Subject: Guide robots for our restaurants

We run a chain of family restaurants. We want a robot that meets guests at the door, greets them by voice and on a touch screen, and leads them to their table. It carries no food. We would take 300 a year.

Seated guests should see over it, so it may be at most 900 mm high. In plan it may measure 500 mm either way, and it must turn round in an aisle 600 mm wide. Two of our staff lift it into a van: 28 kg at most.

It leads at 0.9 m/s, climbs ramps of 5 degrees, and stops from full speed within 500 mm on greasy tile (friction 0.25). It runs eight hours on a charge, at 24 V and 36 W on average. Our floors are mopped wet.

Children will push it and adults will lean on it. A push of 100 N square on the screen must not topple it, and 200 N on its top must not damage it. If it touches a shoe or a chair leg while driving ahead or backing, it must stop by itself. Staff need an emergency stop to ISO 13850, and must then be able to push the robot aside.

Our docks are already installed. Each has two sprung contacts, 205 and 220 mm above the floor, which reach 25 mm beyond its buffer and charge at 3 A.

We aim at 4,500 euros a robot, and at no more than 60,000 euros for all tooling, since we restyle every few years. We assume the usual robot maker's shop, with machining, plastics, sheet metal, printing, electronics and final assembly, and suppliers for castings, forgings, extrusions, springs, rubber and motion parts.

# The design

**What the dining room asks of the machine**

I size the drive at the mass limit of 28 kg. A 5 degree ramp takes 28 x 9.81 x sin 5 = 24 N, and 0.5 m/s² on top takes 14 N. With wheels of 110 mm that is 38 x 0.055 / 2 = 1.0 Nm each, at 156 rpm for 0.9 m/s. A shift takes 36 x 8 = 288 Wh.

The hardest load is the push on the screen. Guests read the screen from standing height and from a chair, so it leans back 39 degrees. 100 N square to it is then 78 N backwards and 63 N down, 686 mm above the floor. The parts add up to 24.7 kg without the leads, and I check tipping at that lower figure.

**Turning inside a 600 mm aisle**

Two driven wheels stand on the middle line, 320 mm apart, with two castors in front and two behind. The robot turns about its own centre and sweeps a circle of about 460 mm. With the driven axle 120 mm further back, the nose would sweep a radius of about 219 + 120 = 339 mm, which is too much for the aisle.

Each wheel is a bought hub motor of 2 Nm rated and 5 Nm peak. It meets 1.0 Nm without a reducer, belt or separate bearings.

**Keeping grip with six wheels on the floor**

Six fixed wheels would leave the driven pair hanging in every hollow, so each drive wheel is sprung. At the foot of a 5 degree ramp, the wheel must drop 133 x tan 5 x 138 / 271 = 5.9 mm below the line of the castors. I allow 8 mm down and 13 mm up.

Each wheel hangs on a milled aluminium carriage that slides on two 8 mm ground rods. The wheel stands 41 mm outside the rods, so 65 N on the floor gives 2.7 Nm of tilt. Linear ball bearings 45 mm long carry this without sticking.

Two springs per wheel, of 1.6 mm wire and compressed by 17 mm, give about 24 N each. With 17 N of wheel and carriage, the tyre presses with about 65 N. On greasy tile the pair brakes with 2 x 65 x 0.25 = 32 N. At 28 kg that is 1.16 m/s², and the robot stops in 0.35 m, plus 0.11 m for 120 ms of delay. Softer springs would use up the remaining 40 mm, while stiffer ones would unload the castors.

**A hard push on the screen**

A rear castor that has swung inward supports the body only 123 mm behind the axle. About that point the push asks 77.7 x 0.686 - 62.9 x 0.257 = 37 Nm, and the weight, centred about 1.5 mm behind the axle, holds 242 x 0.1215 = 29 Nm. The robot falls. Ballast over the axle would have to bring it to 31 kg. Even between the front castors, 105 mm ahead of the axle, it would have to bring it to 24.7 + (43 - 29) / (9.81 x 0.23) = 30.9 kg for a push at the top edge of the glass. Both are over the limit.

Instead, two bought ball castors sit at the rear rim, 186 mm behind the axle. A ball has no trail, so this support never moves. The push now asks 33 Nm, and the weight holds 242 x 0.1845 = 45 Nm. Each ball takes (242 + 63) / 2 = 153 N of its 245 N.

The balls run 1.5 mm clear of a level floor, so there they make no noise and take no load from the wheels. The price is that the body rocks back 1.4 to 2.6 degrees before they land.

The heavy parts lie low for the same reason. The base plate is 4 mm steel, the slot floor 3 mm steel, and the 2.9 kg battery sits between the wheels. The deck and the frame above it are aluminium.

**Seeing chair legs low down**

A scanner in the head would look over the chairs. I put it in an open slot across the front and both sides, where its beam runs 154 mm above the floor. Something must carry the upper body across that slot. Six 12 mm spacers do so, all of them in the sector behind the scanner that a baffle closes anyway. That leaves 258 degrees open.

Four sonars, five range sensors aimed at the floor and a depth camera behind the bow tie watch much of what the scanner misses. The loudspeakers also speak through the slot.

**A band that feels a shoe**

The white band round the base is the bumper. It stands 10 mm ahead of the front shell and hangs on four turned brass bushes in slots, with 8 mm of travel each way. Four springs, preloaded to about 10 N, centre it. Their combined rate is about 4 N/mm, so the switches open after 1.5 mm at about 6 N.

Near obstacles the robot creeps at 0.1 m/s, and braking at 28 kg on greasy tile then takes 0.1² / (2 x 1.16) = 4.3 mm. Together that is 5.8 of the 8 mm, and the rest allows 22 ms of delay, which is to be tested. Down a greasy ramp the braking takes 0.1² x 28 / (2 x 8) = 18 mm, so the creep there must drop to 0.04 m/s, for 2.8 mm. A grey ring hangs on the band down to 47 mm above the floor, so that it also feels a shoe that is higher than this.

**Large covers on a small tooling budget**

Moulds for shells over 400 mm wide would take most of the 60,000 euros, and would be scrapped at the next restyling. The large covers are therefore formed from 3 mm ABS over single tools and then routed. The two shells meet at the widest line of the body, so each leaves its tool freely.

Forming leaves no bosses. Blocks printed in PA12 are bonded inside the front to take its screws, which saves further moulds. Only small pieces, such as the screen pod, side pads and sonar sleeves, are moulded. The bezel, tie and light rings are laser-cut acrylic.

Thin covers should not carry the machine. Four 20 x 20 aluminium profiles, 471 mm long, stand on the deck and carry a shelf and a head bracket. Under the back of the cap, a printed prop stands 1.5 mm above that bracket and takes a leaning hand.

**Power, stop and leads**

The 24 V, 15 Ah pack holds 25.2 x 15 = 378 Wh. The charging strips lie 205 and 220 mm above the floor, with their faces 17 mm inside the band, so the dock's contacts reach them with 8 mm to spare.

The stop button sits on the upper back, 688 mm high. One contact takes away the driver's run signal, so the wheels brake. The other drops the relays 1.4 s later, and the robot can then be pushed.

The leads from the base cross the slot at the back through grommets. The motor leads have slack for the wheel travel, and the leads of the rear shell lie in loops, so that it can be set down behind the robot while plugged in.

**Building and servicing it**

The suspensions, castor brackets, battery guard and posts go onto the base plate. The slot floor with its band closes the base. The deck, uprights, shelf and head bracket follow, then the front with its screen, the side pads and the rear shell.

The skirt and the parts that wear most go in last, from below: drive wheels, castors, balls and battery. Each can be changed without taking off the upper covers. For a drive wheel the battery comes out first, since the motor's plug is reached through its bay.

**Check against the brief**

- Height: met, 780 mm. Plan: met, 440 x 438 mm over the band. Aisle: met, about 460 mm.
- Mass: 24.7 kg for the parts, to be weighed with the leads and the brakes against the 28 kg. The two who lift it need handholds on the frame.
- Speed and ramp: met on a dry floor, 0.9 m/s except downhill, and 1.0 Nm against 2 Nm rated. Pulling away uphill at 0.5 m/s² would need a friction of 38 / 130 = 0.29, so on a ramp the controller must ease the start to 0.2 m/s²: (24 + 6) / 130 = 0.23. A greasy ramp is to be tested.
- Stopping: 0.46 m at 28 kg by calculation on a level floor, but not yet shown, since the 120 ms are assumed. With a tenth less grip only (0.5 - 0.39) / 0.9 = 0.12 s may pass, so the delay is to be measured. Down a greasy ramp, 24 of the 32 N of braking only hold the weight, so 500 mm is missed there from full speed. Ramps must therefore be marked in the robot's map, and before one that leads down it must slow to 0.3 m/s, if the buyer agrees: 0.3² x 28 / (2 x 8) + 0.3 x 0.12 = 0.19 m, or 0.29 m if the grip is a tenth less.
- Eight hours at 24 V and 36 W: 378 Wh against 288 Wh, with the average draw to be tested, brakes included.
- 100 N on the screen: met by calculation. At the top edge of the glass the push asks 39 Nm, and once the body has rocked back the weight holds 242 x 0.175 = 42 Nm. Below 39 / (9.81 x 0.175) = 22.7 kg the robot would fall, so the base keeps its steel plates, and this push is to be tested.
- 200 N on top: to be tested. At the back the prop passes it to the bracket, which bends by a few millimetres, and at the front it rests on the bonded seams.
- Touch ahead and behind: for chair legs not shown until the 22 ms are measured, and then only at creeping speed, to which the scanner and sonars must first have slowed the robot. Missed for a shoe lower than 47 mm, which meets the fixed skirt and is not felt; higher shoes are to be tested. The grey ring must replace the skirt down to 22 mm, and its room beside the castors has to be worked out. A touch square from the side is not felt either.
- Emergency stop: to be assessed to ISO 13850. There is one button, at the back. From full speed on greasy tile the robot needs 0.9 / 1.16 = 0.78 s of braking, and from 0.3 m/s down a greasy ramp 0.3 x 28 / 8 = 1.05 s, so after the button is struck the driver brakes for 1.2 s. This stop is to be tested. Once the relays have dropped, only the 2.2 ohm resistor that empties the driver drags on the motors, and the force to push the robot aside is to be measured. A safe stop on a ramp is missed, since the robot can then roll away. Against this, the hub motors need spring-applied brakes that close when the driver stops braking, with a release that staff hold while they push; they cost money and current, and the hubs chosen have no space for them, so the fit of braked ones is to be checked.
- Dock: met, 205 and 220 mm, at 3 A.
- Greeting: a touch display and two 3 W loudspeakers are fitted, and whether they are heard in a full room is to be tested.
- Wet floors: the hubs are sealed to IP54, and the base with its openings is to be tested.
- Price and tooling: not costed, which must be done for 300 a year before release. Formed covers, printed blocks and bought hub motors serve both.

Two more points stay open. A standing robot holds with only about 1 Nm a wheel, so a hard push rolls it away. A guest leaning on it could then fall, so the brakes must also close at every standstill. On greasy tile the tyres still slip at 32 N, so the risk stays there, and the hold is to be tested. More weight must come onto braked wheels, or the buyer must be asked whether the robot may wait on dry floor only. When it backs up, the balls meet a door sill before the castors do, so sills are crossed forwards. A narrow one still catches the balls as they follow, so I need the sizes of the sills from the buyer.

The brakes, the lower ring and the handholds are not in the model below yet, and I hold its release for all three.

design.py (build123d, millimetres) builds the pieces and their assembly, and ends with product, the parts list, where each made piece names the folder of its shop programs. Its other words: bodies: what moves as one, the first standing still; joins: how the copies of a body hold; joints: a tree, each at 0 in the pose drawn; stops: copies that meet at the end of a range; followers: pushed along until they touch; rolls: how it runs on the floor; springs: their two ends; cables: drawn only; order: each copy with the way it comes from, and how far; show: about six seconds of the product at work; slack: loose by nature, but captive; along: threaded on before the wire is fixed; carries: the load of its use; yearly: how many are made in a year; spec: the ratings, loads, sizes and flows of such a product; drives: what moves each axis. Part 1 of 3:

FILE: design.py
"""Restaurant greeting and guiding robot: two sprung hub motors, four castors, a lidar slot, and a formed skin on a frame."""
import functools
import math

from build123d import *


UP, DOWN, FORE, AFT = (0, 0, 1), (0, 0, -1), (0, -1, 0), (0, 1, 0)
ABOVE, BELOW = (Align.CENTER, Align.CENTER, Align.MIN), (Align.CENTER, Align.CENTER, Align.MAX)
CUT, KEEP = Mode.SUBTRACT, Mode.INTERSECT
HANDS = (1, -1)  # the robot's left is +x
CLEAR = {3: 3.4, 4: 4.5, 5: 5.5, 6: 6.6}  # clearance holes
TAP_DRILL = {3: 2.5, 4: 3.3, 5: 4.2, 6: 5}
CLINCH_HOLE = {3: 4.2, 4: 5.4, 5: 6.4, 6: 8.7}
PILOT = 2.3  # for tapping screws of 2.9
INSERT_L, MOULD_DRAFT = 8, 1.5

# ---------------------------------------------------------------- sizes of the body
TOP, WALL, SHUT, BOND, WIDE_BOND = 780, 3, 0.5, 0.1, 0.2  # height; formed wall; half a shut line; glue lines
LINING = WALL + BOND  # inset of a bonded face
SEAM_Y = 30  # the shells meet at the widest line, where the slot ends, so that they leave their tools
FULL_FRONT, FULL_BACK, DRAFT = 2.4, 2.1, 0.06  # how full the sections are; lean of the flanks from the seam
# height, half width, front, and back
ROWS = [(100, 221, -209, 209), (171, 217, -209, 197), (230, 208, -208, 183), (300, 194, -207, 167), (370, 183, -204, 158), (440, 182, -197, 158),
        (510, 190, -187, 167), (580, 195, -174, 181), (640, 186, -156, 190), (685, 169, -135, 188), (720, 145, -109, 176), (745, 117, -82, 155)]
SLOT_LOW, SLOT_HIGH, BAND_PLAY = 135, 171, 1.5  # play: between the moving band and the rear shell above it
SCREEN_LEAN = 39
SCREEN = Plane((0, -137, 688), (1, 0, 0), (0, -math.cos(math.radians(SCREEN_LEAN)), math.sin(math.radians(SCREEN_LEAN))))
NAPE = Plane(SCREEN.origin, (-1, 0, 0), SCREEN.y_dir)
CAP_HALF, TONGUE_R, TONGUE_Z = 139.5, 66, 323
LAPEL = [(TONGUE_R, 440), (69, 480), (81, 512), (99, 546), (117, 581), (130, 617), (137, 650), (CAP_HALF, 690)]  # x, z
BROW = [(0, 100), (45, 98), (85, 92), (112, 88), (128, 90), (145, 103)]  # in the plane of the screen
NAPE_DEPTH, NAPE_R = 200, 50  # back edge of the cap
RIPPLE_Y, RIPPLE_Z, RIPPLE_RADII = -22, 262, range(74, 140, 13)
RIPPLE_BALL, RIPPLE_DEPTH, RIPPLE_START = 8, 0.9, 160
ARCH = (66, 185, 50, 194, 45)  # the groove over each end of the slot: y, z, radius, first and last angle
# face
BEZEL_HALF, BEZEL_TOP, BEZEL_FOOT, BEZEL_R, BEZEL_T = 93, (59, 67), (-63, -78), 7, 2
BEZEL_EYE = (-83, 3)  # the small hole beside the screen: place, diameter
POD_RIM, POD_DEPTH, POD_FLARE = 3.5, 50, 4
WINDOW_R, POD_PIN_R, POD_PIN_PLAY = 12, 2, 0.3  # pins of the pod stand in the corners of the shirt's window
LIT, DISPLAY, GASKET_T, GASKET_GAP = (149, 108), (161, 116, 6), 2, 1.3  # the foam is squeezed by 35%
DISPLAY_BACK = BEZEL_T + GASKET_GAP + DISPLAY[2]
STRAP_U, STRAP_V, STRAP = 86.5, 42, (183, 12, 3)
WINDOW = (STRAP[0] + 2, DISPLAY[1] + 6)
TIE_LEAN, TIE_R, TIE_T, KNOT_V, KNOT_D, KNOT_BORE, KNOT_SPIGOT, LENS_D = 12, 345, 2, 9, 30, 14, 20, 18
TIE = Plane((0, -176.9, 569), (1, 0, 0), (0, -math.cos(math.radians(TIE_LEAN)), math.sin(math.radians(TIE_LEAN))))
TIE_OUTLINE = [(0, 27), (33, 29), (60, 33), (70, 31), (74, 22), (71, 5), (63, -16), (54, -31), (45, -35), (34, -31), (17, -17), (0, -10)]
KNOT_H, KNOT_CHAMFER, LENS_SEAT, SPIGOT_L = 4, 2, 2.5, 3.8  # the spigot passes the tie and enters the shirt
CAMERA_Z, CAMERA_Y, EYE_X, EYE_D = 577, -141, 36, 20  # depth camera behind the tie
LIGHTS = [(367, 6), (348, 6), (317, 15)]  # height, diameter
LIGHT_Y, LIGHT_BOARD, LIGHT_SCREWS, LIGHT_PLUG = -192, (36, 104), 45, 18
LIGHT_Z, LIGHT_BOSS, PIPE_LENGTH = 340, 4, {6: 13.2, 15: 14.7}
PIPE_FLANGE, PIPE_CHAMFER = (3, 1.5), 0.5  # flange: wider by, thick
SHIRT_LAP, BROW_LAP, TEMPLE_LAP = 12, 14, 10  # of the shirt front under the front shell; of the cap's strips at the brow, and at the sides, where the skin slopes
SHIRT_EDGE = 5  # radius of the formed step down to that lap
SEAM_LAP, SEAM_T, STEM, STEM_SUNK = 8, 2, 0.8, 1  # a T lies under both covers; its stem stands between their edges, under the surface
BROW_HALF, TEMPLE_END = CAP_HALF - SHUT - WALL - WIDE_BOND, SEAM_Y - SEAM_LAP - WIDE_BOND  # the cap's strips clear the shirt's step and the crown seal
TEMPLE_DEPTH, TEMPLE_DRAFT, BROW_START = 120, 1, -1.5  # their draft starts so far under the screen, and there at this x, so that they nearly meet in the middle
BROW_STEM, BROW_STEM_SUNK = (3, 110), 2  # their low stem runs from x to x
BEAD, BEAD_SQUEEZE, SIDE_STRIP_Z = (3, 7), 0.3, (200, 495)  # the bead of the crown seal lies so far behind the seam
PROP_Y, PROP_RIB, PROP_PLAY = 100, (20, 4), 1.5  # the prop under the back of the cap
# side pads: an oval foot, long and high, rises to a round face
EAR_Y, EAR_Z, EAR_OVAL, EAR_FACE_X, EAR_FACE_D, EAR_CROWN, EAR_DEPTH, EAR_WALL = 13, 568, (120, 140), 201, 108, 14, 25, 2.5
RING_D, RING_BORE, RING_T, RING_PLAY = 102, 90, 3, 0.9
EAR_FOOT_X, EAR_PITCH_R, EAR_FLOOR, EAR_BOARD_D, EAR_BOARD_SCREWS, EAR_BOSS = 165, 25, 13, 96, 28, 2
PANEL_Z, PANEL_X = 275, 40
BACK_PARTS = {"Main switch": (-PANEL_X, PANEL_Z, 19), "Charge socket": (PANEL_X, PANEL_Z, 12)}  # x, z, thread
# The mushroom of the stop button stands proud of the upper back and square to it, on a yellow collar, inside the outline of the band.
STOP_Z, STOP_D, STOP_WINDOW, MUSHROOM = 688, 22, 40, (40, 25)  # height; thread; the shell's opening; across and high
COLLAR_D, COLLAR_FACE, COLLAR_T, COLLAR_PLAY = 64, 1.5, 6, 0.3  # its face stands so far off the skin; thickness under the button
BACK_SCREWS = [(hand * x, z) for x, z in ((100, 194), (70, 629)) for hand in HANDS]
SCREW_PAD = (14, 2)  # the flat seat of each lug inside the curved shell
SEMS, COVER_HOLE = (4, 12, 12, 1), 6.5  # screws of the covers: thread, length, captive washer across and thick; their holes let each cover find its seams
DOCK_Z, DOCK_SIZE, DOCK_R, DOCK_FACE, DOCK_WALL = 218, (90, 50), 6, 200, 3
DOCK_FLANGE = (8, 2.6)  # wide, thick
STRIP, STRIP_Z, STRIP_STUD, RECEIVER_Z, NUT_H, TERMINAL = (74, 10, 2), (205, 220), 28, 233, 2.4, (14, 0.8)
FAN_Z, FAN_Y, FAN_PITCH, VENT, VENT_PITCH, VENTS = 432, 103, 50, (70, 5), 11, 6

# ---------------------------------------------------------------- sizes of the base
# rings: (half width, depth before the seam, depth behind it, lean), underside, top, taper
LIP_T, LIP_R, LIP_EAR, LIP_HOLE, LIP_OPENING = 3, 2, 10, 7.2, (206, 225, 155, 0)  # the rounded rim of the band
LIP_Z = SLOT_LOW - LIP_T
SKIRT = ((208, 236, 182, 0), 22, 45, 0.05)
BAND = ((220, 249, 189, 0), 81, LIP_Z - BOND, 0.045)  # it stands 10 ahead of the front shell and 14 behind the rear one, to touch first
BEVEL = ((217.5, 246.5, 186.5, 0), SKIRT[2] + 2, BAND[1] - BOND, 0.12)  # it hangs on the band, under its rounded shoulder, so that a toe is felt too
BEVEL_LAP, BEVEL_BOND, TAPE_W = 15, 2.3, 12  # the band's conical spigot in the bevel ring; the foam tape between them takes up the scatter of both formed walls
RING_CORNER, BAND_CORNER, SKIRT_FLANGE, BEVEL_FLANGE, BASE_INSET = 6, 5, 10, 12, 13.5
LUG_SAG, LUG_GAP = 0.2, WIDE_BOND + SCREW_PAD[1]  # from the inside of the skirt, which bears on their edges, and of the rear shell, to the lugs
SKIRT_PROUD = 0.3  # the formed wall is thicker near its floor, where the screws bear
SKIRT_SCREW_Z, SKIRT_SCREWS = 37.5, [(0, -1), (87, -1), (-87, -1), (162, -1), (-162, -1), (0, 1), (185, 1), (-185, 1)]  # x, side
SONAR_Z, SONAR_WINDOW, SONAR = 100, (52, 22), (46, 16, 18)
SONARS = [(0, -1, 1), (165, -1, 2.2), (-165, -1, 2.2), (0, 1, 1.4)]  # x, side, depth of the face
SLEEVE_L, SLEEVE_FLANGE = 14, (4.2, 2, 2.5)  # flange: depth, thickness, width
PLATE, BASE_T, BEND_R, THIN = 3, 4, 4, 1.5  # plates, the plate of the base, their bend radius, and thin sheet
BASE_Z, FLOOR_Z, DECK_Z, SHELF_Z, HEAD_Z = 25, SLOT_LOW + 1, SLOT_HIGH, 385, 645  # undersides
BASE_TOP, FLOOR_TOP, DECK_TOP, SHELF_TOP, HEAD_TOP = BASE_Z + BASE_T, *(z + PLATE for z in (FLOOR_Z, DECK_Z, SHELF_Z, HEAD_Z))
FLOOR_SIZES, DECK_SIZES = (212, 236, 166, 0), (208, 234, 148, DRAFT)
WHEEL_X, WHEEL_R, TYRE_W, AXLE_D, AXLE_FLAT, DROOP, RISE = 160, 55, 42, 15, 6, 8, 13
ROD_X, ROD_Y, ROD_D, ROD_SEAT, ROD_THREAD = 119, 35, 8, 3, 13
ROD_PILOT, ROD_SPIGOT = 6, (5.98, 3.5)  # reamed hole in the base plate; the rod's spigot in it
CARRIAGE, BRIDGE, CLAMP, CLAMP_Y, BRIDGE_Y = (30, 96, 30), (20, 96, 15), (30, 40, 8), 14, 17
BRIDGE_SINK = (8, 5)  # counterbore of the rod's screw
CLAMP_SEAT, AXLE_SLOT, LEAD_IN, PILLAR_CHAMFER = (CLAMP[1] + 2, AXLE_FLAT - 1), AXLE_D + 0.2, 0.5, 0.4  # seat: width, and depth under the axle's middle
BUSH_D, BUSH_L, BUSH_SHOULDER, ROD_WAY = 15, 45, 2, 9  # LM8LUU: its balls carry the moment of the overhung wheel
STOP_WASHER = (15, 3, 7.5)
BRIDGE_Z, SPRING_Z, BUSH_Z = FLOOR_Z - BRIDGE[2], WHEEL_R + CARRIAGE[2] / 2, WHEEL_R - CARRIAGE[2] / 2 + BUSH_SHOULDER
GUIDE_D, GUIDE_BORE, GUIDE_FLANGE, GUIDE_L, ROD_L = 15.5, ROD_D + 0.2, (19, 2), BRIDGE_Z - BUSH_Z - BUSH_L - RISE - STOP_WASHER[1], BRIDGE_Z + ROD_SEAT - BASE_TOP
WHEEL_SPRING = {"wire": 1.6, "outer": 19.5, "active_coils": 8, "free_length": 66, "fitted_length": BRIDGE_Z - GUIDE_FLANGE[1] - SPRING_Z}
# The castors swing 5 inside the skirt's outline.
CASTOR_X, CASTOR_YS, CASTOR_H, CASTOR_R, CASTOR_TRAIL, CASTOR_PITCH, CASTOR_ROOM, CASTOR_MOUTH = 100, (138, -133), 65, 25, 15, 38, 43, 64  # each room opens to the rim
BRACKET_TURN, BRACKET_LEG, BRACKET_FOOT, BRACKET_TOP, BRACKET_W, BRACKET_SCREWS = 40, 46, 74, 54, 36, (128, 18)  # each bracket lies along the rim
BRACKET_SET, MOUTH_TURN = -10, 6  # its legs stand so far inside the castor; the mouth of the room lies square to the rim
CASTOR_TURN = 45  # of the castor on its bracket: a driver then passes the trailing wheel
# Two ball castors at the rear rim take a push on the screen, however the castors are swivelled. On a level floor they run just clear.
TAIL_AT, TAIL_CLEAR = (28, 186), 1.5
TAIL_BALL_D, TAIL_PLAY, TAIL_PROUD, TAIL_FLATS, TAIL_NOSE, TAIL_STUD = 16, 0.05, 4.5, 22, (17, 6), (6, 12)  # nose: across its tip, high; stud: thread, length
TAIL_H, TAIL_BALL_Z = BASE_Z - TAIL_CLEAR, TAIL_CLEAR + TAIL_BALL_D / 2
BATTERY, BATTERY_R, BATTERY_PLAY, BATTERY_PAD, PAD_GAP = (120, 136, 80), 12, 3, (100, 90, 6), 4  # the foam is squeezed by a third
BATTERY_PLUG, BATTERY_PLUG_Z, PLUG_SOCKET, PLUG_GRIP, PLUG_BAY = (16, 8, 16), 45, 8, 0.04, (56, 122)  # bay: room for plug, lead and fingers; its width and its back edge
HATCH, HATCH_TONGUE, HATCH_X, HATCH_Y, GUARD_Y, TONGUE_SCREW = (160, 152), (70, 136), 72, 50, 31, (0, 129)  # its size, its tongue under the bay, and the screws
GUARD_LEGS, GUARD_TAB, SOCKET_X, SOCKET_D = (23, 58), (186, 40), 79, 16  # a hand reaches the motors' sockets from the battery's bay, between the legs
GUARD_Z = BASE_Z + BATTERY[2] + PAD_GAP
POST_D, POST_THREAD, POSTS = 12, 16, [(hand * x, y) for x, y in ((88, -48), (88, 48), (19, 150)) for hand in HANDS]
# Two cliff sensors on the deck look out of the slot at the floor, 430 ahead of the castors and outside the tyres.
CLIFF_AT, CLIFF_DIP, CLIFF_SPLAY, CLIFF_LUG, CLIFF_PITCH, CLIFF_HOLE = (164, -72, 188), 21, 12, (34, 9), 22, 10
REAR_CLIFFS = [(0, 186, 0), (160, 114, -45), (-160, 114, 45)]  # x, y, turn
# The band is a bumper that gives this stroke both ways, between two springs in front and two behind; the sizes are those of the front left corner.
BUMP, HANGER_H, HANGER_Y, HANGER_AT, BUSH_SHANK, BUSH_HEAD, BUSH_BORE = 8, 16, -144, (152, -130), (7, FLOOR_TOP - LIP_Z), (13, 1.5), 4.2
BUSH_SLOT, BUSH_SLOT_SET = 8.6, 0.5  # width of a bush's slot, and how far it is set inward: the springs and the cold draw the band narrower
BLOCK_X, BLOCK_Y, BLOCK_SCREWS, BUMP_SPRING_X, BUMP_SWITCH_X, SPRING_SEAT = (86, 140), (-126, -108), [(94, -115), (121, -115)], 107.5, 133, 4
BLOCK, BLOCK_AT = (BLOCK_Y[1] - BLOCK_Y[0], BLOCK_X[1] - BLOCK_X[0], 20), (sum(BLOCK_X) / 2, sum(BLOCK_Y) / 2)
SWITCH_HOLE, SPRING_HOLE = 8.2, 8.6
BUMP_Z, HANGER_TOP = FLOOR_Z - BLOCK[2] / 2, LIP_Z
BUMP_SPRING = {"wire": 0.8, "outer": 8, "active_coils": 10, "free_length": 36, "fitted_length": BLOCK_Y[0] - HANGER_Y + 2 * SPRING_SEAT}  # 10 N
CLIPS = [(hand * x, y, turn) for x, y, turn in ((81, -167, 90), (184, -62, 0), (191, 11, 0)) for hand in HANDS]
RISER_X, RISER_Y, RISER_D = 150, 82, 30
BAFFLE_Y, BAFFLE_HALF, BAFFLE_SCREWS = 26, 211, [(x, 35.5) for x in (-170, 0, 170)]  # the ends of the slot leave the lidar 258 degrees
PROFILE, UPRIGHT_X, UPRIGHT_YS, UPRIGHT_THREAD = 20, 115, (-60, 75), 16
UPRIGHTS = [(hand * UPRIGHT_X, y) for y in UPRIGHT_YS for hand in HANDS]
SHELF_SCREW_Z, SHELF_X = SHELF_Z - 19, UPRIGHT_X - PROFILE / 2
SHELF_CLIPS = [(1, EAR_Y), (-1, EAR_Y), (1, 40)]  # side, y: leads of the side pads and of the stop button
LIDAR_Y, LIDAR_D, LIDAR_H, LIDAR_PITCH, LIDAR_FEET = -145, 70, 22, 28, (108, 24)
LIDAR_Z = DECK_TOP + 12
SPEAKER_AT, SPEAKER_PITCH = (112, -118), 42
BOARD, BOARD_R, BOARD_Y, BOARD_T, BOARD_PITCH, STANDOFF = (150, 132), 3, -47, 1.6, (69, (-49, 58)), 12
BOARD_MIDDLE = 11  # behind the origin of its layout, which lies at BOARD_Y
DRIVER, DRIVER_Y, DRIVER_PITCH = (150, 97, 31), 85, (138, 60)
COMPUTER, COMPUTER_AT, VESA, AMPLIFIER, AMPLIFIER_AT, AMPLIFIER_PITCH = (115, 110, 40), (-32, 5), 75, (34, 56, 14), (62, 5), 40
# The front stands on the deck and is drawn back against five lugs, by screws that are driven from the open back: x, y of each lug's front face
LOW_LUG, HIGH_LUG, PROP_LUG, LUG, LUG_H, LUG_HOLE, RELIEF = (190, 0), (146, -32), (0, 122), (18, 9), 16, 8, 3
BOSS, BLOCK_PAD, LOW_PAD_Z, HIGH_PAD_Z = 14, 2.5, (SLOT_HIGH, SIDE_STRIP_Z[0] - 0.2), (630, 675)
ANTENNA_AT, PAD_HOLE = (-50, 95), 18
CLIP_DROP, PLUG_H, PORT_Z = 14, 8, SHELF_TOP + 14
DRIVER_PLUGS = {"left": (48, 122), "right": (-48, 122), "power": (50, 66), "can": (24, 46)}
PORTS = {name: COMPUTER_AT[0] - 45 + 15 * k for k, name in enumerate(("power", "data", "lidar", "camera", "display", "antenna", "audio"))}
# plugs of the base board, from the origin of its layout
SOCKETS = {"battery": (-56, 38), "switch": (-4, 38), "drive": (56, 68), "dock": (-52, 70), "charger": (-32, 70), "stop": (66, 15), "rear sonar": (10, -48),
           "left sonar": (66, 1), "left cliff": (66, -11), "left bumper": (66, -23), "left pad": (66, -34), "left rear cliff": (22, 7), "left rear bumper": (36, 7),
           "right sonar": (-66, -1), "right cliff": (-66, -14), "right bumper": (-66, -25), "right pad": (-66, -35), "right rear cliff": (-66, 12), "right rear bumper": (-52, 14),
           "front sonar": (52, -48), "rear cliff": (37, -48), "lights": (22, -48), "can": (50, 15), "data": (-14, -48), "computer": (-31, -47), "fan": (-44, -48), "receiver": (-56, -48)}


def grid(across, along, x=0, y=0):
    return [(x + i * across / 2, y + j * along / 2) for i in HANDS for j in HANDS]


def both(points):
    return [(hand * x, y) for hand in HANDS for x, y in points]


def fore_and_aft(points):
    return both(points) + both([(x, -y) for x, y in points])


BOARD_HOLES = [(i * BOARD_PITCH[0], y) for i in (-1, 0, 1) for y in BOARD_PITCH[1]] + [(0, 8)]
CASTORS = both([(CASTOR_X, y) for y in CASTOR_YS])
TAILS = both([TAIL_AT])
HANGERS = fore_and_aft([HANGER_AT])
QUARTERS = fore_and_aft([(1, 1)])  # of the bumper: hand, and 1 in front or -1 behind
RODS = grid(2 * ROD_X, 2 * ROD_Y)
BRIDGE_SCREWS = grid(2 * ROD_X, 2 * BRIDGE_Y)
BRACKETS = [Pos(x, y) * Rot(0, 0, (180 if y < 0 else 0) - math.copysign(BRACKET_TURN, x * y)) for x, y in CASTORS]  # +y points to the rim
CASTOR_SEATS = [at * Rot(0, 0, CASTOR_TURN) for at in BRACKETS]
FEET = [tuple((at * Pos(p)).position)[:2] for at in BRACKETS for p in grid(*BRACKET_SCREWS, 0, BRACKET_SET)]
CASTOR_SCREWS = [tuple((at * Pos(p)).position)[:2] for at in CASTOR_SEATS for p in grid(CASTOR_PITCH, CASTOR_PITCH)]
GUARD_SCREWS, HATCH_SCREWS, MOTOR_SOCKETS = grid(2 * HATCH_X, 2 * GUARD_Y), grid(2 * HATCH_X, 2 * HATCH_Y), both([(SOCKET_X, 0)])
LUG_FACES = [Vector(x, y, z + LUG_H) for lugs, z in ((both([LOW_LUG]), DECK_TOP), (both([HIGH_LUG]) + [PROP_LUG], HEAD_TOP)) for x, y in lugs]
CLIFF_SCREWS = both([(CLIFF_PITCH / 2, 0)])
REAR_CLIFF_SEATS = [Pos(x, y, BASE_TOP) * Rot(0, 0, turn) for x, y, turn in REAR_CLIFFS]
CLIFF_SIGHTS = [Plane((hand * CLIFF_AT[0], *CLIFF_AT[1:]), Vector(1, 0, 0).rotate(Axis.Z, hand * CLIFF_SPLAY), Vector(FORE).rotate(Axis.X, CLIFF_DIP).rotate(Axis.Z, hand * CLIFF_SPLAY)) for hand in HANDS]
SPEAKERS = both([SPEAKER_AT])
SPEAKER_SCREWS = [p for x, y in SPEAKERS for p in grid(SPEAKER_PITCH, SPEAKER_PITCH, x, y)]
LIDAR_SCREWS = grid(*LIDAR_FEET, 0, LIDAR_Y)
DRIVER_SCREWS = grid(*DRIVER_PITCH, 0, DRIVER_Y)
DECK_NUTS = SPEAKER_SCREWS + LIDAR_SCREWS + DRIVER_SCREWS
STANDOFFS = [(x, y + BOARD_Y) for x, y in BOARD_HOLES]
RISERS = both([(RISER_X, RISER_Y)])
AMPLIFIER_SCREWS = [(AMPLIFIER_AT[0], AMPLIFIER_AT[1] + hand * AMPLIFIER_PITCH / 2) for hand in HANDS]
EAR_POSTS = [(EAR_PITCH_R * math.cos(a), EAR_PITCH_R * math.sin(a)) for a in map(math.radians, (90, 210, 330))]
CAMERA_SCREWS = (-20, 20)


# ---------------------------------------------------------------- outlines and bodies that several pieces share
@functools.cache
def profile(column):
    """Side (1), front (2) or back (3) line of the body: distance from the middle, or for front and back from the seam, height."""
    points = [(abs(row[column] - SEAM_Y * (column > 1)), row[0]) for row in ROWS] + [(0, TOP)]
    line = Edge.make_spline(points, tangents=[(0, 1, 0), (-1, 0, 0)])
    return [tuple(line @ (k / 400))[:2] for k in range(401)]


@functools.cache
def section(z):
    """Half width, depth in front of the seam, depth behind it and lean of the body at a height."""
    sizes = []
    for line in map(profile, (1, 2, 3)):
        (r0, z0), (r1, z1) = next(((a, b) for a, b in zip(line, line[1:]) if b[1] >= z), line[-2:])
        sizes.append(r0 + (r1 - r0) * (z - z0) / (z1 - z0))
    return (*sizes, DRAFT * min(1, (sizes[0] / CAP_HALF) ** 3))


def flank(sizes, y):
    """Half width of a section at y."""
    half, front, back, lean = sizes
    depth, full = (back, FULL_BACK) if y > SEAM_Y else (front, FULL_FRONT)
    t = min(abs(y - SEAM_Y) / depth, 1)
    return (half - lean * depth * t * (1 - t) ** 2) * (1 - t ** full) ** (1 / full)


def face_y(sizes, x, side=-1):
    """Front (-1) or back (1) of a section at x."""
    near, far = SEAM_Y, SEAM_Y + side * sizes[1 if side < 0 else 2]
    for _ in range(30):
        mid = (near + far) / 2
        near, far = (mid, far) if flank(sizes, mid) > abs(x) else (near, mid)
    return near


def rim_points(sizes, z, count=48):
    """Points round a section, anticlockwise from the middle of the back."""
    points = []
    for k in range(count):
        s, c = math.sin(2 * math.pi * k / count), math.cos(2 * math.pi * k / count)
        depth, full = (sizes[2], FULL_BACK) if c > 0 else (sizes[1], FULL_FRONT)
        y = SEAM_Y + depth * c * (abs(s) ** full + abs(c) ** full) ** (-1 / full)
        points.append(Vector(-math.copysign(flank(sizes, y), s) if k % (count // 2) else 0, y, z))
    return points


def closed(points):
    return Wire([Edge.make_spline(points, periodic=True, parameters=list(range(len(points) + 1)))])


@functools.cache
def skin(inset=0):
    """The body as one solid, moved in by inset square to its surface."""
    side, wires = profile(1), []
    for k in [*range(0, 389, 12), 396]:
        below, row, above = (rim_points(section(z), z) for _, z in (side[max(k - 2, 0)], side[k], side[k + 2]))
        points = [p - (row[(i + 1) % len(row)] - row[i - 1]).cross(above[i] - below[i]).normalized() * inset for i, p in enumerate(row)]
        wires.append(closed(points if 0 < k < 396 else [Vector(p.X, p.Y, points[0].Z) for p in points]))
    return Solid.make_loft(wires)


def on_flank(y, z):
    """A point of the left flank and its outward normal."""
    x = lambda y, z: flank(section(z), y)
    return Vector(x(y, z), y, z), Vector(2, x(y - 1, z) - x(y + 1, z), x(y, z - 1) - x(y, z + 1)).normalized()


def on_back(x, z, side=1):
    """A point of the back (1) or front (-1) and its outward normal."""
    y = lambda x, z: face_y(section(z), x, side)
    return Vector(x, y(x, z), z), Vector(y(x - 1, z) - y(x + 1, z), 2, y(x, z - 1) - y(x, z + 1)).normalized() * side


STOP = Plane(on_back(0, STOP_Z)[0], (1, 0, 0), on_back(0, STOP_Z)[1]).offset(COLLAR_FACE)


def on_ring(sizes, x, side, z):
    """A point of a base ring's outline and its outward normal."""
    y = lambda x: face_y(sizes, x, side)
    return Vector(x, y(x), z), (Vector(y(x - 1) - y(x + 1), 2, 0) * side).normalized()


def oval(sizes, z, inset=0):
    row = rim_points(sizes, z)
    return closed([p - (row[(i + 1) % len(row)] - row[i - 1]).cross(Vector(UP)).normalized() * inset for i, p in enumerate(row)])


@functools.cache
def tub(sizes, low, high, taper, inset=0, corner=0, past=0):
    """A drafted ring of the base as one solid, moved in by inset; corner rounds its floor, past lengthens it."""
    top = oval(sizes, high + past, inset - taper * past)
    if not corner:
        return Solid.make_loft([oval(sizes, low - past, inset + taper * (high - low + past)), top], ruled=True)
    middle, radius = taper * (high - low - corner) + corner * math.hypot(1, taper), corner - inset
    turns = [(math.pi / 2 - math.atan(taper)) * k / 5 for k in range(6)]
    rounding = [oval(sizes, low + corner - radius * math.cos(a), middle - radius * math.sin(a)) for a in turns]
    return Solid(Shell([Face(rounding[0]), *Shell.make_loft(rounding).faces(), *Shell.make_loft([rounding[-1], top], ruled=True).faces(), Face(top)])).fix()


def shirt_outline(grow):
    """The shirt front and the front of the cap, seen square to the screen."""
    tongue = [(TONGUE_R * math.sin(a), TONGUE_Z - TONGUE_R * math.cos(a)) for a in map(math.radians, range(0, 91, 15))]
    points = [SCREEN.to_local_coords(Vector(x, face_y(section(z), x), z)) for x, z in tongue + [(TONGUE_R, TONGUE_Z + 20), (TONGUE_R, 400)] + LAPEL]
    line = Edge.make_spline([(p.X, p.Y) for p in points], tangents=[(1, 0), (0, 1)], scale=False)
    edge = [line @ (k / 60) + (line % (k / 60)).cross(Vector(0, 0, grow)) for k in range(61)]
    ways = [line % (k / 60) for k in range(61)]
    curve, ways, step = [(-p.X, p.Y) for p in edge[:0:-1]] + edge, [(t.X, -t.Y) for t in ways[:0:-1]] + ways, 24
    with BuildSketch(SCREEN) as sketch:
        with BuildLine():
            for k in range(0, 120, step):
                Spline(curve[k:k + step + 1], tangents=[ways[k], ways[k + step]], tangent_scalars=(1, 1))
            Polyline(edge[-1], (edge[-1].X, 250), (-edge[-1].X, 250), (-edge[-1].X, edge[-1].Y))
        make_face()
    return sketch.sketch


def brow_outline(grow):
    """All that lies under the seam between shirt front and cap."""
    with BuildSketch(SCREEN) as sketch:
        with BuildLine():
            seam = Spline([(-x, v + grow) for x, v in BROW[:0:-1]] + [(x, v + grow) for x, v in BROW])
            Polyline(seam @ 0, (-200, (seam @ 0).Y), (-200, -400), (200, -400), (200, (seam @ 1).Y), seam @ 1)
        make_face()
    return sketch.sketch


def pod_outline(grow, depth=0):
    """The bezel's outline, grown, at a depth under the face of the pod."""
    half, (top, crown), (foot, belly) = BEZEL_HALF + grow, BEZEL_TOP, BEZEL_FOOT
    with BuildSketch(Plane.XY.offset(-depth)) as sketch:
        with BuildLine():
            upper = ThreePointArc((half, top + grow), (0, crown + grow), (-half, top + grow))
            lower = ThreePointArc((-half, foot - grow), (0, belly - grow), (half, foot - grow))
            Line(upper @ 1, lower @ 0)
            Line(lower @ 1, upper @ 0)
        make_face()
        fillet(sketch.vertices(), BEZEL_R + grow)
    return sketch.sketch


def pod_window():
    """The display and its straps come out through it."""
    with BuildSketch(SCREEN) as sketch:
        RectangleRounded(*WINDOW, WINDOW_R)
    return sketch.sketch


def ear_outline():
    """The opening of a side pad."""
    with BuildSketch(Plane.YZ) as sketch, Locations((EAR_Y, EAR_Z)):
        Ellipse(*(size / 2 + 2 * SHUT for size in EAR_OVAL))
    return sketch.sketch


def tie_outline():
    with BuildSketch() as sketch:
        with BuildLine():
            Spline(TIE_OUTLINE + [(-x, y) for x, y in TIE_OUTLINE[-2:0:-1]], periodic=True)
        make_face()
    return sketch.sketch


def back_openings():
    """The windows of the stop button and the contact carrier, and the vents of the fan."""
    with BuildSketch(Plane.XZ.offset(-SEAM_Y)) as sketch:
        with Locations((0, STOP_Z)):
            Circle(STOP_WINDOW / 2)
        with Locations((0, DOCK_Z)):
            RectangleRounded(*DOCK_SIZE, DOCK_R)
        with Locations((0, FAN_Z)), GridLocations(0, VENT_PITCH, 1, VENTS):
            SlotOverall(*VENT)
    return sketch.sketch


def nape_outline(grow):
    """The back of the cap, seen from above and behind."""
    with BuildSketch(NAPE) as sketch:
        RectangleRounded(2 * (CAP_HALF + grow), 2 * (NAPE_DEPTH + grow), NAPE_R + grow)
    return sketch.sketch


def ripple(y, z, radius, first, last, count=16):
    """Centres of the ball that hollows an arched groove of the left flank; it runs out at both ends."""
    centres = []
    for k in range(count + 1):
        a = math.radians(first + (last - first) * k / count)
        point, normal = on_flank(y + radius * math.cos(a), z + radius * math.sin(a))
        centres.append(point + normal * (RIPPLE_BALL - RIPPLE_DEPTH + (RIPPLE_DEPTH + 0.5) * (2 * k / count - 1) ** 4))
    return centres


RIPPLES = [(RIPPLE_Y, RIPPLE_Z, radius, RIPPLE_START, math.degrees(math.acos((SEAM_Y - 5 - RIPPLE_Y) / radius))) for radius in RIPPLE_RADII]


@functools.cache
def ripples(*arcs):
    grooves = []
    for arc in arcs:
        path = Edge.make_spline(ripple(*arc))
        planes = [Plane(path @ (k / 16), Vector(1, 0, 0) - (t := path % (k / 16)) * t.X, t) for k in range(17)]
        grooves.append(Solid.make_loft([Wire.make_circle(RIPPLE_BALL, plane) for plane in planes]))
    return grooves + [groove.mirror(Plane.YZ) for groove in grooves]


def facing(point, way, x=None):
    """A place whose z points that way."""
    return Plane(origin=point, x_dir=x, z_dir=way).location


def block(xs, ys, zs):
    """A box between limits."""
    return Solid.make_box(*(abs(b - a) for a, b in (xs, ys, zs)), Plane((min(xs), min(ys), min(zs))))


def drilled(points, d, z=0, depth=None):
    """Upright holes: through all, or from z up (depth > 0) or down."""
    low, high = (-500, 900) if depth is None else sorted((z, z + depth))
    return [Solid.make_cylinder(d / 2, high - low, Plane((x, y, low))) for x, y in points]


def bored(point, way, d, depth):
    """A hole along a line, to depth on each side of the point."""
    return Solid.make_cylinder(d / 2, 2 * depth, Plane(Vector(point) - Vector(way) * depth, z_dir=way))


def folded(plane, points, thickness=PLATE, radius=BEND_R):
    """The section of a bent sheet whose middle runs through points."""
    with BuildSketch(plane) as sketch:
        with BuildLine():
            FilletPolyline(points, radius=radius + thickness / 2)
        trace(line_width=thickness)
    return sketch.sketch


def tab(point, normal, plate_z, width, beyond, gap=LUG_GAP, thickness=PLATE):
    """A lug bent from a plate so that it lies behind a wall at point."""
    out = Vector(normal.X, normal.Y).normalized()
    plane = Plane((point.X, point.Y, 0), out, out.cross(Vector(UP)))
    across, middle = Vector(normal.dot(out), normal.Z), plate_z + thickness / 2
    along = Vector(-across.Y, across.X) * math.copysign(1, point.Z - middle)
    seat = Vector(0, point.Z) - across * (WALL + gap + thickness / 2)
    corner = seat + along * ((middle - seat.Y) / along.Y)
    back = (BEND_R + thickness / 2) * math.tan(math.acos(along.X) / 2)
    with BuildPart() as lug:
        with BuildSketch(plane):
            with BuildLine():
                root = Line(corner - Vector(30, 0), corner - Vector(back, 0))
                bend = TangentArc(root @ 1, corner + along * back, tangent=(1, 0))
                Line(bend @ 1, seat + along * beyond)
            trace(line_width=thickness)
        extrude(amount=width / 2, both=True)
    return lug.part


def shell_lug(face, plate_z, way):
    """A lug for the front, with its hole; way leads from its root to it."""
    with BuildPart() as lug:
        add(tab(face + Vector(0, PLATE * (way == AFT)), Vector(way), plate_z, *LUG, -WALL))
        add(bored(face, AFT, LUG_HOLE, 2 * PLATE), mode=CUT)
    return lug.part


def skirt_screws():
    sizes, _, high, taper = SKIRT
    spots = (on_ring(sizes, x, side, SKIRT_SCREW_Z) for x, side in SKIRT_SCREWS)
    return [(p - n * taper * (high - SKIRT_SCREW_Z), (n + Vector(DOWN) * taper).normalized()) for p, n in spots]


def sonar_planes():
    sizes, _, high, taper = BAND
    spots = [(*on_ring(sizes, x, side, SONAR_Z), depth) for x, side, depth in SONARS]
    return [Plane(p - n * (depth + taper * (high - SONAR_Z)), Vector(UP).cross(n), n) for p, n, depth in spots]


def sonar_window(plane):
    with BuildSketch(plane) as sketch:
        SlotOverall(*SONAR_WINDOW)
    return sketch.sketch


def back_holes():
    """Point, normal and diameter of each round hole in the rear shell."""
    return [(*on_back(x, z), d + 0.5) for x, z, d in BACK_PARTS.values()] + [(*on_back(x, z), COVER_HOLE) for x, z in BACK_SCREWS]


def shirt_holes():
    """Point, way and diameter of each round hole in the shirt front: lights, the outer eyes of the camera, and the knot."""
    holes = [(0, z, d + 0.5) for z, d in LIGHTS] + [(x, CAMERA_Z, EYE_D) for x in (-EYE_X, EYE_X)]
    return [(Vector(x, face_y(section(z), x), z), FORE, d) for x, z, d in holes] + [(TIE.from_local_coords((0, KNOT_V, 0)), TIE.z_dir, KNOT_SPIGOT + 0.5)]


def handed(part, hand):
    return part if hand > 0 else part.mirror(Plane.YZ)


# ---------------------------------------------------------------- formed covers
def make_front_shell():
    with BuildPart() as shell:
        add(block((-250, 250), (-250, SEAM_Y - SHUT), (SLOT_HIGH, TOP + 10)))
        extrude(shirt_outline(SHUT), 300, both=True, mode=CUT)
        extrude(ear_outline(), 300, both=True, mode=CUT)
        add(skin(0), mode=KEEP)
        add(skin(WALL), mode=CUT)
        add(ripples(*RIPPLES, ARCH), mode=CUT)
    return shell.part


def make_rear_shell():
    with BuildPart() as shell:
        add(block((-250, 250), (SEAM_Y + SHUT, 250), (SLOT_LOW + BAND_PLAY, TOP + 10)))
        extrude(nape_outline(SHUT), 300, mode=CUT)
        extrude(back_openings(), -250, mode=CUT)
        extrude(ear_outline(), 300, both=True, mode=CUT)
        add([bored(p, n, d, 10) for p, n, d in back_holes()], mode=CUT)
        add(skin(0), mode=KEEP)
        add(skin(WALL), mode=CUT)
        add(ripples(ARCH), mode=CUT)
    return shell.part


def shirt_field(inset=0):
    """The raised part of the shirt front, which shows, or the hollow behind it."""
    with BuildPart() as field:
        extrude(shirt_outline(-SHUT - inset), -235 - inset)
        add(block((-250, 250), (-250, SEAM_Y + inset), (0, TOP + 10)), mode=KEEP)
        add(skin(inset), mode=KEEP)
        fillet(field.faces().filter_by(GeomType.BSPLINE)[0].edges().filter_by(lambda edge: edge.center().Y < SEAM_Y - 1), SHIRT_EDGE - inset)
    return field.part


def make_shirt_front():
    """Its rim is formed a wall deeper and is bonded under the front shell; the step locates it in the window."""
    with BuildPart() as shirt:
        extrude(shirt_outline(SHUT + SHIRT_LAP), -240)
        add(skin(LINING), mode=KEEP)
        add(shirt_field())
        extrude(brow_outline(-SHUT), -245, mode=KEEP)
        add(skin(LINING + WALL), mode=CUT)
        add(shirt_field(WALL), mode=CUT)
        extrude(pod_window(), -60, mode=CUT)
        add([bored(*hole, 10) for hole in shirt_holes()], mode=CUT)
    return shirt.part


def make_cap():
    with BuildPart() as cap:
        extrude(nape_outline(-SHUT), 300)
        extrude(brow_outline(SHUT), 150, both=True, mode=CUT)
        add(skin(0), mode=KEEP)
        add(skin(WALL), mode=CUT)
    return cap.part


def band_body(inset=0, past=0):
    """The band's outside, or its hollow: at its foot it steps in, to a spigot for the bevel ring."""
    low, (ring, *_, slope) = BAND[1], BEVEL
    with BuildPart() as body:
        add(tub(*BAND, inset, BAND_CORNER, past))
        add(tub(ring, low - BEVEL_LAP - past, low + inset + 1, slope, WALL + BEVEL_BOND + inset - slope * (inset + 1)))
    return body.part


def make_band():
    with BuildPart() as band:
        add(band_body())
        add(band_body(WALL, 1), mode=CUT)
        for plane in sonar_planes():
            extrude(sonar_window(plane), 10, both=True, mode=CUT)
    return band.part


def lip_opening():
    """The inside of the lip, with an ear for each bush."""
    with BuildSketch() as sketch:
        with BuildLine():
            add(oval(LIP_OPENING, 0))
        make_face()
        with Locations(HANGERS):
            Circle(LIP_EAR, mode=CUT)
        fillet(sketch.vertices().filter_by(lambda corner: abs(corner.X) > LIP_EAR), 4)
    return sketch.sketch


def make_band_lip():
    """The rim of the band. It lies on the band and the hangers, is pinned by the bushes, and laps under the slot floor through the whole stroke."""
    with BuildPart() as lip:
        extrude(Face(oval(BAND[0], 0)), LIP_T, dir=UP)
        fillet(lip.faces().sort_by(Axis.Z)[-1].edges(), LIP_R)
        extrude(lip_opening(), LIP_T, dir=UP, mode=CUT)
        add(drilled(HANGERS, LIP_HOLE), mode=CUT)
    return lip.part


def make_bevel_ring():
    with BuildPart() as ring:
        add(tub(*BEVEL, corner=RING_CORNER))
        add(tub(*BEVEL, WALL, RING_CORNER, 1), mode=CUT)
        extrude(Face(oval(BEVEL[0], 0, BEVEL_FLANGE)), TOP, dir=UP, mode=CUT)
    return ring.part


def make_bevel_tape():
    middle = BAND[1] - BEVEL_LAP / 2
    with BuildPart() as tape:
        add(tub(*BEVEL, WALL))
        add(tub(*BEVEL, WALL + BEVEL_BOND, past=1), mode=CUT)
        add(block((-250, 250), (-250, 250), (middle - TAPE_W / 2, middle + TAPE_W / 2)), mode=KEEP)
    return tape.part


def make_skirt():
    with BuildPart() as skirt:
        add(tub(*SKIRT, corner=RING_CORNER))
        add(tub(*SKIRT, WALL, RING_CORNER, 1), mode=CUT)
        extrude(Face(oval(SKIRT[0], 0, SKIRT_FLANGE)), TOP, dir=UP, mode=CUT)
        add(drilled(CASTORS, 2 * CASTOR_ROOM), mode=CUT)
        add([bored(p, n, CLEAR[4], 6) for p, n in skirt_screws()], mode=CUT)
    return skirt.part


# ---------------------------------------------------------------- face and trim
def pod_hollow():
    with BuildPart() as hollow:
        loft([pod_outline(POD_RIM - WALL, BEZEL_T + WALL), pod_outline(POD_RIM + POD_FLARE - WALL, POD_DEPTH + 1)])
    return hollow.part


@functools.cache
def pod_seat():
    """The body, seen from the pod."""
    return SCREEN.location.inverse() * skin(-BOND)


def display_room():
    with BuildPart() as room:
        with BuildSketch(Plane.XY.offset(-DISPLAY_BACK)):
            Rectangle(DISPLAY[0] + 0.9, DISPLAY[1] + 0.9)
        extrude(amount=DISPLAY_BACK - BEZEL_T, taper=MOULD_DRAFT)
    return room.part


def make_screen_pod():
    """Its face lies at z = 0."""
    with BuildPart() as pod:
        loft([pod_outline(POD_RIM), pod_outline(POD_RIM + POD_FLARE, POD_DEPTH)])
        fillet(pod.faces().sort_by(Axis.Z)[-1].edges(), 1.8)
        add([pod_hollow(), pod_seat()], mode=CUT)
        extrude(pod_outline(0.15), -BEZEL_T, mode=CUT)
        with BuildSketch(Plane.XY.offset(-BEZEL_T)):  # cradle of the display
            Rectangle(DISPLAY[0] + 4.6, DISPLAY[1] + 4.6)
        extrude(amount=BEZEL_T - DISPLAY_BACK, taper=MOULD_DRAFT)
        with Locations([(u, v, -BEZEL_T - WALL) for u, v in grid(2 * STRAP_U, 2 * STRAP_V)]):
            Cone(3.9, 4, DISPLAY_BACK - BEZEL_T - WALL, align=BELOW)
        for u, v in grid(*(size - 2 * WINDOW_R + math.sqrt(2) * (WINDOW_R - POD_PIN_R - POD_PIN_PLAY) for size in WINDOW)):
            length = -max(point.Z for point, _ in pod_seat().find_intersection_points(Axis((u, v, 0), DOWN))) - BEZEL_T
            with Locations((u, v, -BEZEL_T - WALL)):
                Cone(POD_PIN_R, POD_PIN_R + length * math.tan(math.radians(MOULD_DRAFT / 2)), length, align=BELOW)
        add([display_room()] + drilled(grid(2 * STRAP_U, 2 * STRAP_V), PILOT, 0, -DISPLAY_BACK), mode=CUT)
    return pod.part


def make_bezel():
    with BuildPart() as bezel:
        with BuildSketch():
            add(pod_outline(0))
            RectangleRounded(*LIT, 1, mode=CUT)
            with Locations((BEZEL_EYE[0], 0)):
                Circle(BEZEL_EYE[1] / 2, mode=CUT)
        extrude(amount=BEZEL_T)
    return bezel.part


@functools.cache
def make_display_strap():
    with BuildPart() as strap:
        with BuildSketch():
            RectangleRounded(*STRAP[:2], 3)
        extrude(amount=STRAP[2])
        add(drilled(both([(STRAP_U, 0)]), CLEAR[3]), mode=CUT)
    return strap.part


def make_bow_tie():
    """Black acrylic that passes infrared: the depth camera looks through it."""
    with BuildPart() as tie:
        extrude(tie_outline(), 20, both=True)
        with Locations((0, 0, -TIE_R)):
            Cylinder(TIE_R + TIE_T, 100, rotation=(90, 0, 0), mode=KEEP)
            Cylinder(TIE_R, 100, rotation=(90, 0, 0), mode=CUT)
        add(drilled([(0, KNOT_V)], KNOT_SPIGOT + 0.2), mode=CUT)
    return tie.part


def make_knot():
    with BuildPart() as knot:
        Cylinder(KNOT_D / 2, KNOT_H, align=ABOVE)
        chamfer(knot.edges().sort_by(Axis.Z)[-1], KNOT_CHAMFER)
        Cylinder(KNOT_SPIGOT / 2, SPIGOT_L, align=BELOW)
        with Locations((0, 0, KNOT_H)):
            CounterBoreHole(KNOT_BORE / 2, LENS_D / 2, LENS_SEAT)
    return knot.part


@functools.cache
def make_light_pipe(d=LIGHTS[0][1]):
    with BuildPart() as pipe:
        Cylinder(d / 2, PIPE_LENGTH[d], align=ABOVE)
        chamfer(pipe.edges().sort_by(Axis.Z)[-1], PIPE_CHAMFER)
        Cylinder((d + PIPE_FLANGE[0]) / 2, PIPE_FLANGE[1], align=BELOW)
    return pipe.part


def make_large_light_pipe():
    return make_light_pipe(LIGHTS[2][1])


def pad_body(inset=0, top=0):
    """The outside of a side pad, or its hollow, which lies inset from it and ends at depth top."""
    def outline(depth):
        s = min(depth / EAR_CROWN, 1)
        draft = 0.3 * (EAR_DEPTH - max(depth, EAR_CROWN)) / (EAR_DEPTH - EAR_CROWN)
        with BuildSketch(Plane.XY.offset(-depth)) as sketch:
            face = (EAR_FACE_D / 2, EAR_FACE_D / 2 + 0.5)
            Ellipse(*(r + (size / 2 - draft - r) * s * (1.9 - 0.9 * s) - inset for r, size in zip(face, EAR_OVAL)))
        return sketch.sketch

    with BuildPart() as body:
        loft([outline(top + (EAR_CROWN - top) * k / 4) for k in range(5)])
        loft([outline(EAR_CROWN), outline(EAR_DEPTH)])
    return body.part


def pad_hollow():
    """The back of a side pad, round the dish of its ring board."""
    dish, floor, top = EAR_BOARD_D / 2 + 0.5 + EAR_WALL, EAR_FLOOR + EAR_WALL, RING_T + EAR_WALL - 0.5
    with BuildPart() as hollow:
        add(pad_body(EAR_WALL, top))
        with Locations((0, 0, -top)):
            Cone(dish, dish + 0.4, floor - top, align=BELOW, mode=CUT)
    return hollow.part


@functools.cache
def make_side_pad():
    """Its face lies at z = 0; three posts carry it on the head bracket."""
    seat, dish, floor, screws = (RING_D + RING_PLAY) / 2, EAR_BOARD_D / 2 + 0.5, -EAR_FLOOR - EAR_WALL, both([(EAR_BOARD_SCREWS, 0)])
    post = floor - (EAR_FOOT_X - EAR_FACE_X)
    with BuildPart() as pad:
        add(pad_body())
        add(pad_hollow(), mode=CUT)
        with BuildSketch(Plane.XZ):
            Polygon((0, 0), (0, floor), (11, floor), (11, -EAR_FLOOR), (dish, -EAR_FLOOR), (dish + 0.4, -RING_T), (seat, -RING_T), (seat, 0), align=None)
        revolve(axis=Axis.Z, mode=CUT)
        with Locations([(u, v, floor) for u, v in EAR_POSTS]):
            Cone(4.7, 5, post, align=BELOW)
            Cone(2.5, 2.1, post - INSERT_L, align=BELOW, mode=CUT)
        with Locations([(u, v, floor) for u, v in screws]):
            Cone(3.4, 3.5, EAR_BOSS, align=BELOW)
        add(drilled(EAR_POSTS, 5, floor - post, INSERT_L) + drilled(screws, CLEAR[3]), mode=CUT)
    return pad.part

@functools.cache
def disc(d, height, bore=0):
    with BuildPart() as part:
        Cylinder(d / 2, height, align=ABOVE)
        if bore:
            Hole(bore / 2)
    return part.part


def make_light_ring():
    return disc(RING_D, RING_T, RING_BORE)


@functools.cache
def make_pad_cap():
    """With the light ring bonded round it, it is the lid of a side pad; its two bosses clamp the ring board."""
    bosses, length = both([(EAR_BOARD_SCREWS, 0)]), EAR_FLOOR - RING_T - BOARD_T
    with BuildPart() as cap:
        Cylinder(RING_BORE / 2 - WIDE_BOND, RING_T, align=ABOVE)
        with Locations(bosses):
            Cone(2.9, 3, length, align=BELOW)
        add(drilled(bosses, PILOT, 0, -length), mode=CUT)
    return cap.part


def sleeve_bore():
    with BuildPart() as bore:
        with BuildSketch(Plane.XY.offset(-SLEEVE_L)):
            SlotOverall(SONAR[0] + 0.5, SONAR[1] + 0.5)
        extrude(amount=SLEEVE_L, taper=MOULD_DRAFT / 2)
    return bore.part


@functools.cache
def make_sonar_sleeve():
    depth, thick, wide = SLEEVE_FLANGE
    with BuildPart() as sleeve:
        for z, length in ((-depth, depth), (-depth - thick, depth + thick - SLEEVE_L)):
            with BuildSketch(Plane.XY.offset(z)):
                SlotOverall(*(size - 0.3 for size in SONAR_WINDOW))
            extrude(amount=length, taper=MOULD_DRAFT)
        with BuildSketch(Plane.XY.offset(-depth)):
            SlotOverall(*(size + 2 * wide for size in SONAR_WINDOW))
        extrude(amount=-thick)
        add(sleeve_bore(), mode=CUT)
    return sleeve.part


# ---------------------------------------------------------------- strips and blocks that are bonded into the covers, all
def seam_strip(flange, stem, sunk=STEM_SUNK, thickness=SEAM_T):
    """A profile that lies against the inside of the skin within the solid flange; within the solid stem it rises to sunk under the surface."""
    with BuildPart() as strip:
        add(flange)
        add(skin(LINING), mode=KEEP)
        add(stem)
        add(skin(sunk), mode=KEEP)
        add(skin(LINING + thickness), mode=CUT)
    return strip.part


def along_seam(outline, near, far, depth):
    """What lies from near to far beside the seam that an outline draws."""
    with BuildPart() as part:
        extrude(outline(far), depth)
        extrude(outline(near), depth, mode=CUT)
    return part.part


def cap_strip_outline(inset):
    """The laps along the left half of the cap's seams, seen square to the screen."""
    def between(near, far):
        with BuildSketch(SCREEN) as sketch, Locations(((near + far) / 2, 0)):
            Rectangle(far - near - 2 * inset, 400)
        return sketch.sketch

    brow = (brow_outline(BROW_LAP - inset) - brow_outline(inset - BROW_LAP)) & between(BROW_START, BROW_HALF)
    return brow + (between(CAP_HALF - TEMPLE_LAP, CAP_HALF + TEMPLE_LAP) - brow_outline(inset))


@functools.cache
def cap_strip():
    """The left one; it leaves its mould along z, square to the screen. It joins the cap to the shirt front at the brow, and to the front shell at the temple."""
    with BuildPart() as flange:
        loft([Pos(SCREEN.z_dir * -TEMPLE_DEPTH) * cap_strip_outline(0), cap_strip_outline(TEMPLE_DEPTH * math.tan(math.radians(TEMPLE_DRAFT)))], ruled=True)
        add(block((-250, 250), (-250, TEMPLE_END), (HEAD_TOP, TOP)), mode=KEEP)
    stem = along_seam(brow_outline, -STEM / 2, STEM / 2, -TEMPLE_DEPTH) & block(BROW_STEM, (-250, 250), (HEAD_TOP, TOP))
    return SCREEN.location.inverse() * seam_strip(flange.part, stem, BROW_STEM_SUNK, WALL)


def make_cap_strip(hand):
    with BuildPart() as strip:
        add(handed(cap_strip(), hand))
    return strip.part


def make_side_strip(hand):
    """Bonded to the front shell; the rear shell laps it."""
    return seam_strip(*(block((0, hand * 250), (SEAM_Y - half, SEAM_Y + half), SIDE_STRIP_Z) for half in (SEAM_LAP, STEM / 2)))


def make_crown_seal():
    """Bonded under the cap and the shoulders of the front shell; the rear shell presses on its bead."""
    def course(near, far):
        with BuildPart() as part:
            add(block((-250, 250), (SEAM_Y + near, SEAM_Y + far), (HIGH_PAD_Z[1] + WIDE_BOND, TOP)))
            extrude(nape_outline(far), 300, mode=CUT)
            add(along_seam(nape_outline, near, far, 300) & block((-250, 250), (SEAM_Y + near, 250), (0, TOP)))
        return part.part

    return seam_strip(course(-SEAM_LAP, SEAM_LAP), course(*BEAD), WALL - BEAD_SQUEEZE)


def make_light_holder():
    screws, tube = [LIGHT_Z + hand * LIGHT_SCREWS for hand in HANDS], lambda z, d, y: bored((0, y - 15, z), AFT, d, 15)
    with BuildPart() as holder:
        add(block((-7, 7), (-220, LIGHT_Y), screws))
        add(skin(LINING + 2.5), mode=CUT)
        add([tube(z, d + 4, LIGHT_Y) for z, d in LIGHTS] + [tube(z, 7, LIGHT_Y + LIGHT_BOSS) for z in screws])
        add(skin(LINING), mode=KEEP)
        add([bored((0, LIGHT_Y, z), AFT, PILOT, 4.8) for z in screws] + [tube(z, d + 0.2, LIGHT_Y) for z, d in LIGHTS], mode=CUT)
    return holder.part


def insert_hole(face):
    return bored(face, AFT, 5, INSERT_L + 3)


@functools.cache
def shell_block(k, heights):
    """A boss for lug k, on a pad that is flush with an edge of the front shell. Its stem stops on the seam, and the rear shell laps it."""
    x, y, z = LUG_FACES[k]
    with BuildPart() as part:
        add(block((x, 230), (y - BOSS - 4, SEAM_Y + 10), heights))
        add(skin(LINING + BLOCK_PAD), mode=CUT)
        add(block((x - BOSS / 2, 230), (y - BOSS, y), (z - BOSS / 2, z + BOSS / 2)))
        if heights == LOW_PAD_Z:  # its foot stands on the deck, clear of the lug's bend
            with BuildSketch(Plane.YZ.offset(x - BOSS / 2)):
                Polygon((y - BOSS, z), (y - BOSS, DECK_TOP + 2), (y - BOSS + 2, DECK_TOP), (y - BEND_R - 1, DECK_TOP), (y, DECK_TOP + BEND_R + 1), (y, z), align=None)
            extrude(amount=50)
        add(skin(LINING), mode=KEEP)
        add(block((x, 230), (SEAM_Y - STEM / 2, SEAM_Y + STEM / 2), heights) & skin(STEM_SUNK) - skin(LINING + 1))
        extrude(ear_outline(), 300, mode=CUT)
        add(insert_hole(LUG_FACES[k]), mode=CUT)
    return part.part


def make_low_block(hand):
    with BuildPart() as part:
        add(handed(shell_block(0, LOW_PAD_Z), hand))
    return part.part


def make_high_block(hand):
    with BuildPart() as part:
        add(handed(shell_block(2, HIGH_PAD_Z), hand))
    return part.part


def make_cap_prop():
    """Takes a hand's weight from the back of the cap down to the head bracket."""
    (wide, thick), (x, y, z) = PROP_RIB, LUG_FACES[4]
    with BuildPart() as prop:
        add(block((-18, 18), (PROP_Y - 14, PROP_Y + 14), (TOP - 25, TOP)))
        add(skin(LINING + BLOCK_PAD), mode=CUT)
        with BuildSketch(Plane.XY.offset(HEAD_TOP + PROP_PLAY)), Locations((x, PROP_Y)):
            Rectangle(wide, thick)
            Rectangle(thick, wide)
        extrude(amount=TOP - HEAD_TOP)
        add(block((-BOSS / 2, BOSS / 2), (PROP_Y, y), (z - BOSS / 2, z + BOSS / 2)))
        add(skin(LINING), mode=KEEP)
        add(insert_hole(LUG_FACES[4]), mode=CUT)
    return prop.part


def make_stop_collar():
    """Yellow, as the ground of a stop button is; it lies on the outside of the rear shell, which takes the blow."""
    with BuildPart() as collar:
        with BuildSketch(STOP):
            Circle(COLLAR_D / 2)
        extrude(amount=-20)
        chamfer(collar.faces().sort_by(Axis(STOP.origin, STOP.z_dir))[-1].edges(), 1)
        add(skin(-BOND), mode=CUT)
        with BuildPart():
            add(bored((0, STOP.origin.Y, STOP_Z), AFT, STOP_WINDOW - 2 * COLLAR_PLAY, 20))
            split(bisect_by=STOP.offset(-0.5), keep=Keep.BOTTOM)
            split(bisect_by=STOP.offset(-COLLAR_T))
        add(bored(STOP.origin, STOP.z_dir, STOP_D + 0.4, 10), mode=CUT)
    return collar.part


def make_screw_pad():
    return disc(*SCREW_PAD, COVER_HOLE)


def dock_box(inset):
    """The boss of the contact carrier, or its hollow."""
    with BuildPart() as boss:
        with BuildSketch(Plane.XZ.offset(36 - DOCK_FACE)), Locations((0, DOCK_Z)):
            RectangleRounded(*(size - 2 * inset for size in DOCK_SIZE), DOCK_R - inset)
        extrude(amount=inset - 36, taper=MOULD_DRAFT)
    return boss.part


def make_contact_carrier():
    (wide, high), (rim, thick) = DOCK_SIZE, DOCK_FLANGE
    with BuildPart() as carrier:
        add(block((-wide / 2 - rim, wide / 2 + rim), (150, DOCK_FACE), (DOCK_Z - high / 2 - rim, DOCK_Z + high / 2 + rim)))
        add(skin(LINING), mode=KEEP)
        add(dock_box(0))
        add([skin(WALL + thick), dock_box(DOCK_WALL)], mode=CUT)
        add([bored((hand * STRIP_STUD, DOCK_FACE, z), AFT, CLEAR[3], 6) for z in STRIP_Z for hand in HANDS] + [bored((0, DOCK_FACE, RECEIVER_Z), AFT, 8.2, 6)], mode=CUT)
    return carrier.part


@functools.cache
def make_charge_strip():
    with BuildPart() as strip:
        with BuildSketch():
            SlotOverall(*STRIP[:2])
        extrude(amount=STRIP[2])
        add(drilled(both([(STRIP_STUD, 0)]), 3), mode=CUT)
    return strip.part


@functools.cache
def hanger(end):
    """The left hanger in front (1) or behind (-1): a pad on the band, a bar for spring and plunger, and a boss for the bush."""
    (x, y), heights = HANGER_AT, (HANGER_TOP - HANGER_H, HANGER_TOP)
    bar = lambda xs, ys: block(xs, [end * y for y in ys], heights)
    with BuildPart() as part:
        add(bar((101, 180), (-200, y + 6)))
        add(tub(*BAND, LINING + 2.5, past=1), mode=CUT)
        add([bar((101, 180), (HANGER_Y - 6, HANGER_Y)), bar((106, 109), (-200, HANGER_Y)), bar((x - 6, x + 6), (HANGER_Y, y + 6))])
        add(tub(*BAND, LINING, past=1), mode=KEEP)
        add(drilled([(x, end * y)], 5) + [bored((BUMP_SPRING_X, end * HANGER_Y, BUMP_Z), AFT, SPRING_HOLE, SPRING_SEAT)], mode=CUT)
    return part.part


def make_hanger(hand, end):
    with BuildPart() as part:
        add(handed(hanger(end), hand))
    return part.part
